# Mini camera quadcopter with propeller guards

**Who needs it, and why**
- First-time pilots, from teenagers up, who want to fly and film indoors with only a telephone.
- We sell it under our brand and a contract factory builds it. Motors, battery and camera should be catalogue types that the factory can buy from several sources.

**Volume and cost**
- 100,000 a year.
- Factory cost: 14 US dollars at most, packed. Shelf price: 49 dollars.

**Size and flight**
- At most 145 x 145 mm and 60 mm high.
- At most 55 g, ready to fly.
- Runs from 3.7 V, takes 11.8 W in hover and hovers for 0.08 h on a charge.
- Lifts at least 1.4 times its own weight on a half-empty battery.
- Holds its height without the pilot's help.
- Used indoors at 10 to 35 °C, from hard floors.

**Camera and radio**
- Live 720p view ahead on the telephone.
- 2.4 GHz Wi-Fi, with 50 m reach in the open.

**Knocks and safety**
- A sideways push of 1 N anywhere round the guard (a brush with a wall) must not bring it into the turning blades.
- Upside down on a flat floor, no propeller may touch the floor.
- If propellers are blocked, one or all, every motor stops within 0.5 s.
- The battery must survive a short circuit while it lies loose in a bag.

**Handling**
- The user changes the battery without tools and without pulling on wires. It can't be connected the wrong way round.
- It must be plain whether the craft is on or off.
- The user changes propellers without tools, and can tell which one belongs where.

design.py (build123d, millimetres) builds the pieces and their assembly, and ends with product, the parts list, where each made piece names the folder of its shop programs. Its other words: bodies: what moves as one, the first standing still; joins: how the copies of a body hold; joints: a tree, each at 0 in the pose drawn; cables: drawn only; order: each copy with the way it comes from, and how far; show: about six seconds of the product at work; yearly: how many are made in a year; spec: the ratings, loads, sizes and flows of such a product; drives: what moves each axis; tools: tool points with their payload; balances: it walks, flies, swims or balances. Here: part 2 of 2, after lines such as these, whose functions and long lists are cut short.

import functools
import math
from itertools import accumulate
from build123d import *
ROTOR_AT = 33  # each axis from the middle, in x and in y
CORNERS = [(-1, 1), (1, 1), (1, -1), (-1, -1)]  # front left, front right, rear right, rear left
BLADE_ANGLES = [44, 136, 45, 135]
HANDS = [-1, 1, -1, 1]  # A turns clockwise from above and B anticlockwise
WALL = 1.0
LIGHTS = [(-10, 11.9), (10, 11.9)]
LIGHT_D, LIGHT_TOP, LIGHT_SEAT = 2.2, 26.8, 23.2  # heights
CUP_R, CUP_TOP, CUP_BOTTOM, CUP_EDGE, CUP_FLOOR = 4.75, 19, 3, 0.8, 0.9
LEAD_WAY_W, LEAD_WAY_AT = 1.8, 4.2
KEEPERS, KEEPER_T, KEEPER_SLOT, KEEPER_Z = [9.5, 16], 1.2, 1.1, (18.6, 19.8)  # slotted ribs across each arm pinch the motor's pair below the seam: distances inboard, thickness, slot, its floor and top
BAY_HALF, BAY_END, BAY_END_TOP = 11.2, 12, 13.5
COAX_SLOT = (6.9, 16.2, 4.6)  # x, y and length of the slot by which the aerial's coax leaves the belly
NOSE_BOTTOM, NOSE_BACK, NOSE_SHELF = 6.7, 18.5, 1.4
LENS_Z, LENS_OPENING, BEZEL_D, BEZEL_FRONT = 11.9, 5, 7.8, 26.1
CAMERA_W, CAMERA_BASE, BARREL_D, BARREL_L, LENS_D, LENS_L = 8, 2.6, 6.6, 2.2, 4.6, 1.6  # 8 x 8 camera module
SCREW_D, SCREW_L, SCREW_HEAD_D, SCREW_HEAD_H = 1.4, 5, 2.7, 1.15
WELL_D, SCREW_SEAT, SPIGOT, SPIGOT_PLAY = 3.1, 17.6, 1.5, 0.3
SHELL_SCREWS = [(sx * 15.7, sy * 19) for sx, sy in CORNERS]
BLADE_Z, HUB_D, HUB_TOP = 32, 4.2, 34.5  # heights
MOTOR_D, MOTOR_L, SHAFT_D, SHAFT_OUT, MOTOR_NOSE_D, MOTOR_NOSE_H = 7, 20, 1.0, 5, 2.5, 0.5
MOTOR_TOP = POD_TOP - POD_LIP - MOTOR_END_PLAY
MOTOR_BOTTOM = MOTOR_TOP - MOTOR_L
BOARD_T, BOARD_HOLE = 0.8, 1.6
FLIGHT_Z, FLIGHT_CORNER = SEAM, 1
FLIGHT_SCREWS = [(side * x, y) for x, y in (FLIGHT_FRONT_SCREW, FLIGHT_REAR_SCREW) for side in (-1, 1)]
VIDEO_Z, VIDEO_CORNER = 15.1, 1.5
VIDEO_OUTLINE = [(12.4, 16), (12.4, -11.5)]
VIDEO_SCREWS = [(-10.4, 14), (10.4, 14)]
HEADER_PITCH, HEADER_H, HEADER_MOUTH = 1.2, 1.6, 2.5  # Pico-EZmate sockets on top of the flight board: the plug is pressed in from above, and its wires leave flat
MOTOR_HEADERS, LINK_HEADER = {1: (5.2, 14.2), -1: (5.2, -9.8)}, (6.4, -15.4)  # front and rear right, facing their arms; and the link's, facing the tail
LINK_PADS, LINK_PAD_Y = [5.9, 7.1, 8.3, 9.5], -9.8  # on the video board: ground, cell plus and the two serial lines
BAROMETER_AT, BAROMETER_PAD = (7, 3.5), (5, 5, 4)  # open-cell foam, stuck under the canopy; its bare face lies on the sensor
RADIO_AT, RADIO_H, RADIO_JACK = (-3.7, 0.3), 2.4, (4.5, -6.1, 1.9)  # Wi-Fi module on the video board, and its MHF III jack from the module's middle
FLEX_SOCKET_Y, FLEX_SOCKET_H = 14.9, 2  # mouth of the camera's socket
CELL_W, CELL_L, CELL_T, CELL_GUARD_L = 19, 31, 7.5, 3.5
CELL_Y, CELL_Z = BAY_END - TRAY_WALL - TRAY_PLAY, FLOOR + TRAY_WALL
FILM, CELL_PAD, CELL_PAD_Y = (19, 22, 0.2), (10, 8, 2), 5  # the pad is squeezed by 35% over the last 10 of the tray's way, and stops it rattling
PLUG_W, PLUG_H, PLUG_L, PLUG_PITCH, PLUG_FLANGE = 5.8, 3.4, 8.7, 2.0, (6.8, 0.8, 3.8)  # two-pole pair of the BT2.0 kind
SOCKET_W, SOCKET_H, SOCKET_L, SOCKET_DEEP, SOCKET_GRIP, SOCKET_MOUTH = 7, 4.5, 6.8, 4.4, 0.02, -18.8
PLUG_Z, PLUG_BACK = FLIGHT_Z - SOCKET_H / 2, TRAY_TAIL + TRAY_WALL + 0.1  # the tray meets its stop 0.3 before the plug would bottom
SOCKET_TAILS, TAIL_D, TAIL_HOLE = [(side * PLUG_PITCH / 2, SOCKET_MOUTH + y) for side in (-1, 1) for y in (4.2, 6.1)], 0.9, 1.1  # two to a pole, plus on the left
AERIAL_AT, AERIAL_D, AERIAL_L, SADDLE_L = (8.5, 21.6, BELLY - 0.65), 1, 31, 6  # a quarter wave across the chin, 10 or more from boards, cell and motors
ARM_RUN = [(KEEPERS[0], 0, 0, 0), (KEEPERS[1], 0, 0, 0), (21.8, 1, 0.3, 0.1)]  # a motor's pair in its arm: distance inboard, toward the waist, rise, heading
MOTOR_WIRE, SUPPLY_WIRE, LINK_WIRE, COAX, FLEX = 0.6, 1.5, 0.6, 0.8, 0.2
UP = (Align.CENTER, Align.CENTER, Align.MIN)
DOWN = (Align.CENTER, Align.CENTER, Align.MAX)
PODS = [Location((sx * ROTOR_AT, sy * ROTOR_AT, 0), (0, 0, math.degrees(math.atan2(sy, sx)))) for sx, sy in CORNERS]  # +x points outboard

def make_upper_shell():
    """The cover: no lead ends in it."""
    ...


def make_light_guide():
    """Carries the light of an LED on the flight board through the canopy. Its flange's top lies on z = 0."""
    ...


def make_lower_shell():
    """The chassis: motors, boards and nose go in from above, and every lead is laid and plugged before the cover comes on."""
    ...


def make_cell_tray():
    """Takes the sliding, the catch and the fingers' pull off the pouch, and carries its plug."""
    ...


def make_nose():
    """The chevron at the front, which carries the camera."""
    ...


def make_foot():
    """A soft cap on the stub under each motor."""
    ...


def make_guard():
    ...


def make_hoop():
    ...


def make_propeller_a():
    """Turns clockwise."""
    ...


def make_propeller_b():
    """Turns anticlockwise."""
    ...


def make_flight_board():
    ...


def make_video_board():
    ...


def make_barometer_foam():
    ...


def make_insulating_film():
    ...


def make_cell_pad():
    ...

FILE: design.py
# ---- Bought pieces


@functools.cache
def make_motor_can():
    """Can, magnet, two sintered sleeves and flush brush cap; the front face lies on z = 0."""
    with BuildPart() as can:
        Cylinder(MOTOR_D / 2, MOTOR_L, align=DOWN)
        fillet(can.edges().group_by(Axis.Z)[-1], 0.3)
        Cylinder(MOTOR_NOSE_D / 2, MOTOR_NOSE_H, align=UP)
        with Locations((0, 0, MOTOR_NOSE_H)):
            Hole(SHAFT_D / 2 + 0.03, MOTOR_L - 1.5)
    return can.part


@functools.cache
def make_motor_shaft():
    with BuildPart() as shaft:
        with Locations((0, 0, SHAFT_OUT)):
            Cylinder(SHAFT_D / 2, SHAFT_OUT + MOTOR_L - 3, align=DOWN)
        chamfer(shaft.edges().group_by(Axis.Z)[-1], 0.1)
    return shaft.part


@functools.cache
def make_screw():
    with BuildPart() as screw:
        with BuildSketch(Plane.XZ) as section:
            Polygon((0, -SCREW_L), (0.15, -SCREW_L), (SCREW_D / 2, 1.1 - SCREW_L), (SCREW_D / 2, 0), (SCREW_HEAD_D / 2, 0), (SCREW_HEAD_D / 2, SCREW_HEAD_H), (0, SCREW_HEAD_H), align=None)
            fillet(section.vertices().group_by(Axis.Y)[-1].sort_by(Axis.X)[-1], 0.5)
        revolve(axis=Axis.Z)
        with BuildSketch(Plane.XY.offset(SCREW_HEAD_H)):
            Rectangle(1.5, 0.35)
            Rectangle(0.35, 1.5)
        extrude(amount=-0.7, mode=Mode.SUBTRACT)
    return screw.part


def make_camera():
    """Sensor base, focusing barrel and lens, looking along +z."""
    with BuildPart() as camera:
        Box(CAMERA_W, CAMERA_W, CAMERA_BASE, align=UP)
        chamfer(camera.edges().filter_by(Axis.Z), 0.3)
        Cylinder(BARREL_D / 2, CAMERA_BASE + BARREL_L, align=UP)
        Cylinder(LENS_D / 2, CAMERA_BASE + BARREL_L + LENS_L, align=UP)
        with Locations((0, 0, CAMERA_BASE + BARREL_L + LENS_L)):
            Cone(0.9, LENS_D / 2 - 0.5, 0.5, align=DOWN, mode=Mode.SUBTRACT)
    return camera.part


def make_cell():
    """The pouch with its protection board under tape at the -y end; the front face lies on y = 0."""
    with BuildPart() as cell:
        Box(CELL_W, CELL_L - CELL_GUARD_L, CELL_T, align=(Align.CENTER, Align.MAX, Align.MIN))
        fillet(cell.edges().filter_by(Axis.Y), 1.8)
        fillet(cell.faces().sort_by(Axis.Y)[-1].edges(), 0.8)
        with Locations((0, -CELL_L, CELL_T / 2)):
            Box(CELL_W - 2, CELL_GUARD_L, CELL_T - 2, align=(Align.CENTER, Align.MIN, Align.CENTER))
        fillet(cell.faces().sort_by(Axis.Y)[0].edges(), 0.6)
    return cell.part


def keyed_outline(play):
    """The section of the battery plug, with the key that keeps the poles right."""
    with BuildSketch(mode=Mode.PRIVATE) as outline:
        Rectangle(PLUG_W + 2 * play, PLUG_H + 2 * play)
        with Locations((0, PLUG_H / 2)):
            Rectangle(1.2 + 2 * play, 0.7 + 2 * play)
    return outline.sketch


def make_battery_socket():
    """Hangs under the flight board by its four tails. Its mouth lies on y = 0 and faces -y."""
    with BuildPart() as socket:
        Box(SOCKET_W, SOCKET_L, SOCKET_H, align=(Align.CENTER, Align.MIN, Align.CENTER))
        with Locations(*[(x, y - SOCKET_MOUTH, SOCKET_H / 2) for x, y in SOCKET_TAILS]):
            Cylinder(TAIL_D / 2, BOARD_T + 0.5, align=UP)
        with BuildSketch(Plane.XZ):
            add(keyed_outline(-SOCKET_GRIP / 2))
        extrude(amount=-SOCKET_DEEP, mode=Mode.SUBTRACT)
        with BuildSketch(Plane.XZ):  # lead-in
            Rectangle(PLUG_W + 0.6, PLUG_H + 0.6)
        extrude(amount=-0.4, taper=45, mode=Mode.SUBTRACT)
    return socket.part


def make_battery_plug():
    """Its back lies on y = 0; the leads leave its underside."""
    with BuildPart() as plug:
        Box(PLUG_W, PLUG_L, PLUG_H, align=(Align.CENTER, Align.MIN, Align.CENTER))
        chamfer(plug.faces().sort_by(Axis.Y)[-1].edges(), 0.5)
        with BuildSketch(Plane.XZ):
            add(keyed_outline(0))
        extrude(amount=1 - PLUG_L)
        Box(*PLUG_FLANGE, align=(Align.CENTER, Align.MIN, Align.CENTER))
    return plug.part


def make_aerial():
    with BuildPart() as aerial:
        Cylinder(AERIAL_D / 2, AERIAL_L, align=UP)
        fillet(aerial.edges().group_by(Axis.Z)[-1], 0.3)
    return aerial.part


# ---- Leads


def lead(d, colour, *way):
    """A wire through (point, direction) pairs."""
    return {"d": d, "finish": colour, "through": [["frame", list(point), list(Vector(direction).normalized())] for point, direction in way]}


def motor_lead(corner, plus, colour):
    """Out of the brush cap, round under the motor, up the fairing, through the arm's keepers and past the screw boss to its plug on the flight board."""
    sx, sy = corner
    side = sx * sy * (1 if plus else -1)

    def at(u, v, z):  # u outboard from the rotor axis, v toward the waist
        return sx * (ROTOR_AT + (u + v) / math.sqrt(2)), sy * (ROTOR_AT + (u - v) / math.sqrt(2)), z

    def toward(u, v, z):
        return sx * (u + v) / math.sqrt(2), sy * (u - v) / math.sqrt(2), z

    beside, turn, level = side * MOTOR_WIRE / 2, MOTOR_BOTTOM - CUP_BOTTOM - CUP_FLOOR - MOTOR_WIRE / 2, KEEPER_Z[0] + MOTOR_WIRE / 2
    x, y = MOTOR_HEADERS[sy]
    y, z = y - sy * side * HEADER_PITCH / 2, FLIGHT_Z + BOARD_T + HEADER_H / 2
    lean = (at(-ARM_RUN[-1][0], ARM_RUN[-1][1] + beside, z)[1] - y) / 4
    return lead(MOTOR_WIRE, colour,
                (at(2 * turn - LEAD_WAY_AT, side * 0.7, MOTOR_BOTTOM), (0, 0, -1)),
                (at(turn - LEAD_WAY_AT, side * 0.4, MOTOR_BOTTOM - turn), toward(-1, -side * 0.1, 0)),
                (at(-LEAD_WAY_AT, beside, MOTOR_BOTTOM), (0, 0, 1)),
                (at(-LEAD_WAY_AT, beside, level - turn), (0, 0, 1)),
                (at(-LEAD_WAY_AT - turn, beside, level), toward(-1, 0, 0)),
                *((at(-inboard, aside + beside, level + rise), toward(-1, veer, rise / 2)) for inboard, aside, rise, veer in ARM_RUN),
                ((sx * (x + HEADER_MOUTH + 4), y + lean, z), (-sx, -lean / 2, 0)),
                ((sx * (x + HEADER_MOUTH), y, z), (-sx, 0, 0)))


def cell_lead(side, colour):
    """From the cell's protection board up between the tower's cheeks into the plug."""
    x, radius, low, high = side * PLUG_PITCH / 2, 3 * SUPPLY_WIRE, CELL_Z + CELL_T - 1, PLUG_Z - PLUG_H / 2
    y, turn = PLUG_BACK + PLUG_FLANGE[1] + SUPPLY_WIRE / 2 + 0.2, math.asin((high - low) / radius)
    return lead(SUPPLY_WIRE, colour, ((x, y + radius * (1 - math.cos(turn)), low), (0, -math.sin(turn), math.cos(turn))), ((x, y, high), (0, 0, 1)))


def link_lead(way, colour):
    """From its pad on the video board, round the flight board's rear edge, to its way of the plug on top."""
    x, low, high = LINK_PADS[way], VIDEO_Z + BOARD_T + LINK_WIRE / 2, FLIGHT_Z + BOARD_T + HEADER_H / 2
    end, mouth = LINK_HEADER[0] + (way - 1.5) * HEADER_PITCH, LINK_HEADER[1] - HEADER_MOUTH
    return lead(LINK_WIRE, colour, ((x, LINK_PAD_Y, low), (0, -1, 0)), ((x, mouth, low), (0, -1, 0)),
                (((2 * x + end) / 3, mouth - (high - low) / 2, (high + low) / 2), (-0.2, 0, 1)), ((end, mouth, high), (0, 1, 0)))


def aerial_lead():
    """From the module's jack, over the camera's socket, down in front of the video board, out through the belly's slot and round to the aerial."""
    top, (slot_x, slot_y, slot_l), (x, y, z) = VIDEO_Z + BOARD_T, COAX_SLOT, AERIAL_AT
    jack, over, lane, turn = Vector(*RADIO_AT, top) + Vector(RADIO_JACK), top + FLEX_SOCKET_H + 0.1 + COAX / 2, slot_x + 0.4, (y - slot_y) / 2
    drop = (VIDEO_OUTLINE[0][1] + NOSE_BACK - WALL) / 2
    return lead(COAX, "grey plastic", (jack, (1, 0, 0)), ((lane, RADIO_AT[1], jack.Z), (0, 1, 0)), ((lane, drop - 3 * turn, over), (0, 1, 0)), ((lane, drop - turn, over), (0, 1, 0)),
                ((lane, drop, over - turn), (0, 0, -1)), ((slot_x - slot_l / 2 + 1, slot_y, z + 1.2 * turn), (0, 0, -1)), ((x + 0.5, slot_y, z), (1, 0, 0)),
                ((x + 0.5 + turn, slot_y + turn, z), (0, 1, 0)), (AERIAL_AT, (-1, 0, 0)))


def camera_lead():
    """From the camera's lower edge, in a fold behind it, into the video board's socket."""
    low, high, edge = LENS_Z - CAMERA_W / 2 + 0.4, VIDEO_Z + BOARD_T + 0.6, VIDEO_OUTLINE[0][1]
    return lead(FLEX, "amber plastic", ((0, NOSE_BACK, low), (0, -1, 0)), ((0, BAY_END + 2, low + 2.5), (0, 0, 1)), ((0, NOSE_BACK - 0.6, VIDEO_Z), (0, 0, 1)),
                ((0, edge + 0.3, high), (0, -1, 0)), ((0, FLEX_SOCKET_Y, high), (0, -1, 0)))


if __name__ == "__main__":
    rotors = [Location((sx * ROTOR_AT, sy * ROTOR_AT, BLADE_Z), (0, 0, angle)) for (sx, sy), angle in zip(CORNERS, BLADE_ANGLES)]
    motors = {sense: [pod * Location((0, 0, MOTOR_TOP)) for pod, hand in zip(PODS, HANDS) if hand == sense] for sense in (-1, 1)}
    assembly = Compound(children=[
        Location((0, 0, 0)) * make_upper_shell(),  # Upper shell-1
        Location((0, 0, 0)) * make_lower_shell(),  # Lower shell-1
        Location((0, 0, 0)) * make_nose(),  # Nose-1
        Location((0, 0, 0)) * make_guard(),  # Guard-1
        Location((0, 0, 0)) * make_hoop(),  # Hoop-1
        *[pod * make_foot() for pod in PODS],  # Foot
        *[Location((x, y, LIGHT_SEAT)) * make_light_guide() for x, y in LIGHTS],  # Light guide
        rotors[0] * make_propeller_a(),  # White propeller A-1
        rotors[1] * make_propeller_b(),  # White propeller B-1
        rotors[2] * make_propeller_a(),  # Dark propeller A-1
        rotors[3] * make_propeller_b(),  # Dark propeller B-1
        *[motor * make_motor_can() for motor in motors[-1]],  # Motor can A
        *[motor * make_motor_shaft() for motor in motors[-1]],  # Motor shaft A
        *[motor * make_motor_can() for motor in motors[1]],  # Motor can B
        *[motor * make_motor_shaft() for motor in motors[1]],  # Motor shaft B
        Location((0, 0, FLIGHT_Z)) * make_flight_board(),  # Flight board-1
        Location((*BAROMETER_AT, FLIGHT_Z + BOARD_T)) * make_barometer_foam(),  # Barometer foam-1
        Location((0, 0, VIDEO_Z)) * make_video_board(),  # Video board-1
        Location((0, 0, VIDEO_Z - FILM[2])) * make_insulating_film(),  # Insulating film-1
        Location((0, CELL_PAD_Y, VIDEO_Z - FILM[2] - CELL_PAD[2])) * make_cell_pad(),  # Cell pad-1
        Location((0, NOSE_BACK, LENS_Z), (-90, 0, 0)) * make_camera(),  # Camera-1
        Location(AERIAL_AT, (0, -90, 0)) * make_aerial(),  # Aerial-1
        Location((0, 0, 0)) * make_cell_tray(),  # Cell tray-1
        Location((0, CELL_Y, CELL_Z)) * make_cell(),  # Cell-1
        Location((0, SOCKET_MOUTH, PLUG_Z)) * make_battery_socket(),  # Battery socket-1
        Location((0, PLUG_BACK, PLUG_Z)) * make_battery_plug(),  # Battery plug-1
        *[Location((x, y, SCREW_SEAT), (180, 0, 0)) * make_screw() for x, y in SHELL_SCREWS],  # Screw
        *[Location((x, y, FLIGHT_Z + BOARD_T)) * make_screw() for x, y in FLIGHT_SCREWS],  # Screw
        *[Location((x, y, VIDEO_Z + BOARD_T)) * make_screw() for x, y in VIDEO_SCREWS],  # Screw
    ])

ROTORS = ["front left rotor", "front right rotor", "rear right rotor", "rear left rotor"]
PROPELLERS = ["White propeller A-1", "White propeller B-1", "Dark propeller A-1", "Dark propeller B-1"]
CANS, SHAFTS = ([f"Motor {part} {copy}" for copy in ("A-1", "B-1", "A-2", "B-2")] for part in ("can", "shaft"))
LEAD_COLOURS = {-1: ("red", "blue"), 1: ("white", "black")}  # plus and minus
MOTOR_A, MOTOR_B = (f"coreless motor 7 x 20, shaft 1, 3.7 V, 48000 rpm free, 4 A stalled, {sense} seen on the shaft, {plus} plus and {minus} minus, on a keyed two-way 1.2 plug"
                    for sense, (plus, minus) in (("clockwise", LEAD_COLOURS[-1]), ("anticlockwise", LEAD_COLOURS[1])))
CONNECTOR = "battery connector, two poles at 2.0, keyed, 9 A steady and 15 A for 10 s"
BLACK, GREY = "#151515 plastic", "#4a4c4f plastic"
ABOVE, BELOW, BEHIND = [0, 0, 1], [0, 0, -1], [0, -1, 0]


def copies(name, first, last):
    return [f"{name}-{k}" for k in range(first, last + 1)]


def spin(*turns):
    """All four rotors, each so many turns on in its own sense."""
    return {rotor: 360 * hand * n for rotor, hand, n in zip(ROTORS, HANDS, turns)}


product = {
    "name": "Mini camera quadcopter with propeller guard",
    "yearly": 100000,
    "pieces": {
        "Upper shell": {"folder": "upper_shell", "material": "ABS", "finish": BLACK},
        "Lower shell": {"folder": "lower_shell", "material": "ABS", "finish": BLACK},
        "Nose": {"folder": "nose", "material": "ABS", "finish": BLACK},
        "Cell tray": {"folder": "cell_tray", "material": "ABS", "finish": BLACK},
        "Guard": {"folder": "guard", "material": "PA6", "finish": GREY},
        "Hoop": {"folder": "hoop", "material": "PA6", "finish": GREY},
        "Foot": {"folder": "foot", "material": "TPE", "finish": GREY},
        "Light guide": {"folder": "light_guide", "material": "PC", "finish": "#3cf0a8 plastic"},
        "White propeller A": {"folder": "propeller_a", "material": "PA6", "finish": "white plastic"},
        "White propeller B": {"folder": "propeller_b", "material": "PA6", "finish": "white plastic"},
        "Dark propeller A": {"folder": "propeller_a", "material": "PA6", "finish": GREY},
        "Dark propeller B": {"folder": "propeller_b", "material": "PA6", "finish": GREY},
        "Flight board": {"folder": "flight_board", "material": "FR4", "finish": "green plastic"},
        "Video board": {"folder": "video_board", "material": "FR4", "finish": "red plastic"},
        "Barometer foam": {"folder": "barometer_foam", "material": "foam", "finish": "black foam"},
        "Cell pad": {"folder": "cell_pad", "material": "foam", "finish": "black foam"},
        "Insulating film": {"folder": "insulating_film", "material": "PET", "finish": "clear"},
        "Motor can A": {"bought": MOTOR_A, "material": "steel, nickel plated", "finish": "nickel", "grams": 3.31},
        "Motor shaft A": {"bought": MOTOR_A, "material": "stainless steel", "finish": "steel", "grams": 0.18},
        "Motor can B": {"bought": MOTOR_B, "material": "steel, nickel plated", "finish": "nickel", "grams": 3.31},
        "Motor shaft B": {"bought": MOTOR_B, "material": "stainless steel", "finish": "steel", "grams": 0.18},
        "Camera": {"bought": "camera module 720p, fixed focus, 8 x 8, on a 24-way flat cable", "material": "plastic", "finish": "black plastic", "grams": 0.6},
        "Aerial": {"bought": "aerial 2.4 GHz, insulated quarter-wave whip 31 long, on 0.8 coax with MHF III (W.FL) plug", "material": "PVC on copper wire", "finish": "grey plastic", "grams": 0.25},
        "Cell": {"bought": "lithium polymer flight cell 751931, 3.7 V, 300 mAh, 30C steady and 60C for 10 s, with 20 A protection board and thermistor, 22 AWG leads",
                 "material": "foil pouch, lithium polymer", "finish": "silver foil", "grams": 8.3},
        "Battery socket": {"bought": CONNECTOR + ", right-angle socket for the board", "material": "PA6", "finish": "white plastic", "grams": 0.2},
        "Battery plug": {"bought": CONNECTOR + ", right-angle plug", "material": "PA6", "finish": "white plastic", "grams": 0.15},
        "Screw": {"bought": f"TAPPING {SCREW_D}x{SCREW_L}"},
    },
    "bodies": {"frame": ["Lower shell-1"], **{rotor: [shaft, propeller] for rotor, shaft, propeller in zip(ROTORS, SHAFTS, PROPELLERS)}},
    "joins": [
        *[[can, "Lower shell-1", "press"] for can in CANS],
        *[[propeller, shaft, "press"] for propeller, shaft in zip(PROPELLERS, SHAFTS)],
        *[[guide, "Upper shell-1", "glue"] for guide in copies("Light guide", 1, 2)],
        *[[foot, "Lower shell-1", "press"] for foot in copies("Foot", 1, 4)],
        ["Nose-1", "Lower shell-1", "press"],
        ["Guard-1", "Lower shell-1", "snap"],  # the hooks spring over both rims
        ["Guard-1", "Upper shell-1", "snap"],
        ["Hoop-1", "Guard-1", "press"],
        ["Cell tray-1", "Lower shell-1", "snap"],
        ["Cell-1", "Cell tray-1", "glue"],  # double-sided tape
        ["Battery plug-1", "Cell tray-1", "glue"],  # hot-melt, which also relieves the leads
        ["Battery plug-1", "Battery socket-1", "press"],  # its sprung contacts hold it, not its housing
        ["Battery socket-1", "Flight board-1", "solder"],  # by hand, after both reflows, which its nylon housing doesn't bear
        ["Aerial-1", "Lower shell-1", "glue"],
        ["Camera-1", "Nose-1", "glue"],
        ["Barometer foam-1", "Upper shell-1", "glue"],  # this and the next two are self-adhesive on one face
        ["Insulating film-1", "Video board-1", "glue"],
        ["Cell pad-1", "Insulating film-1", "glue"],
    ],
    "joints": [{"name": rotor, "type": "hinge", "on": "frame", "moves": rotor, "at": [sx * ROTOR_AT, sy * ROTOR_AT, MOTOR_TOP], "axis": [0, 0, 1]} for rotor, (sx, sy) in zip(ROTORS, CORNERS)],
    # 0.72 mN m an ampere. On a full cell a propeller takes 1.75 A and 1.2 mN m at 24,000 rpm, and lifts 21 g; the craft hovers at 18,300 rpm and 1 A.
    # A can in its windowed cup sheds heat at about 33 K/W: 0.95 W in hover warm it by 31 K.
    "drives": [{"joint": rotor, "by": [can, shaft], "rated": 0.0011, "peak": 0.0027, "speed": 24000 * 6, "brake": False} for rotor, can, shaft in zip(ROTORS, CANS, SHAFTS)],
    "tools": [{"on": "Camera-1", "at": [0, BEZEL_FRONT, LENS_Z], "payload_kg": 0}],
    "balances": True,
    # Cell rail, 3.7 V (3.0 to 4.2), 3.35 A in hover and 7.4 A at full throttle: cell, its leads, plug, socket J1 of the flight board.
    #   Four stalled motors draw 4.2 V / (0.1 + 0.925 / 4 ohm) = 12.7 A. Cell (18 A), plug (15 A) and board (16 A) bear that, and the protection (20 A) opens only on a short.
    #   Each motor, 1.75 A and 4 A stalled: plus from this rail, minus through its MOSFET Q1 to Q4 with flyback diode D1 to D4; a pair of leads, plugged into J2 to J5.
    #   The front and the rear pair return through shunts R16 and R17. The controller reads each motor there in turn, and cuts all four when one takes over 0.6 A per volt on the board, times the throttle, for 0.2 s.
    #   Video board, 0.35 A (0.48 A on a flat cell): red and black link wires from flight board J6 to video board J1; yellow and white carry the serial line.
    # Flight board 3.3 V, 30 mA, from regulator U4: controller U1, gyro and accelerometer U2, barometer U3, green lights D5 and D6.
    # Video board 3.3 V, 0.35 A, from step-up converter U2 and regulator U5, which hold it down to 2 V in: Wi-Fi module U1, which reaches the aerial by the coax.
    #   Camera, 2.8 V and 1.2 V, 60 mA, from regulators U3 and U4: flat cable into J2.
    # There are no brakes, encoders or stop button: pull-downs hold the gates off, the controller cuts them on link loss, and drawing the tray back by 4 cuts all.
    "cables": [
        *[motor_lead(corner, plus, f"{colour} plastic") for corner, hand in zip(CORNERS, HANDS) for plus, colour in zip((True, False), LEAD_COLOURS[hand])],
        cell_lead(-1, "red plastic"), cell_lead(1, "black plastic"),
        *[link_lead(way, f"{colour} plastic") for way, colour in enumerate(("black", "red", "yellow", "white"))],
        aerial_lead(),
        camera_lead(),
    ],
    "order": [
        {"put": ["Lower shell-1"]},
        {"group": "video board", "steps": [{"put": ["Video board-1"]}, {"put": ["Insulating film-1"], "from": BELOW, "travel": 10}, {"put": ["Cell pad-1"], "from": BELOW, "travel": 10}]},
        {"put": ["@video board"], "from": ABOVE, "travel": 15},
        {"put": copies("Screw", 9, 10), "from": ABOVE, "travel": 15},
        {"put": ["Aerial-1"], "from": BELOW, "travel": 15},  # its plug goes up through the belly's slot, and is pressed on the open jack
        {"group": "camera nose", "steps": [{"put": ["Nose-1"]}, {"put": ["Camera-1"], "from": BEHIND, "travel": 15}]},
        {"put": ["@camera nose"], "from": ABOVE, "travel": 20},  # first its flat cable is fed into its socket, through the empty window
        *[{"put": [can, shaft], "from": ABOVE, "travel": 25} for can, shaft in zip(CANS, SHAFTS)],  # leads toward the fairing, then pressed into the keepers
        {"group": "flight board", "steps": [{"put": ["Flight board-1"]}, {"put": ["Battery socket-1"], "from": BELOW, "travel": 10}]},
        {"put": ["@flight board"], "from": ABOVE, "travel": 15},
        {"put": copies("Screw", 5, 8), "from": ABOVE, "travel": 15},  # then the four motor plugs and the link's are pressed in from above
        {"group": "cover", "steps": [{"put": ["Upper shell-1"]}, {"put": [*copies("Light guide", 1, 2), "Barometer foam-1"], "from": BELOW, "travel": 15}]},
        {"put": ["@cover"], "from": ABOVE, "travel": 20},
        {"put": copies("Screw", 1, 4), "from": BELOW, "travel": 25},
        {"put": ["Guard-1"], "from": BELOW, "travel": 40},
        {"put": copies("Foot", 1, 4), "from": BELOW, "travel": 10},
        {"put": PROPELLERS, "from": ABOVE, "travel": 15},
        {"put": ["Hoop-1"], "from": ABOVE, "travel": 15},
        {"group": "cell pack", "steps": [{"put": ["Cell tray-1"]}, {"put": ["Cell-1"], "from": ABOVE, "travel": 20}, {"put": ["Battery plug-1"], "from": ABOVE, "travel": 10}]},
        {"put": ["@cell pack"], "from": BEHIND, "travel": 45},
    ],
    "show": [
        {"light": True, "seconds": 0.5},
        {"move": spin(1, 1, 1, 1), "seconds": 1},
        {"move": spin(5, 5, 5, 5), "seconds": 1.5, "steady": True},
        {"move": spin(7, 7, 9, 9), "seconds": 1.2, "steady": True},
        {"move": spin(11, 9, 13, 11), "seconds": 1.2, "steady": True},
        {"move": spin(12, 10, 14, 12), "seconds": 1},
    ],
    "spec": {"size": [130, 130, None], "grams": 49.5, "volts": 3.7, "watts": 11.8, "run_hours": 0.08},
}
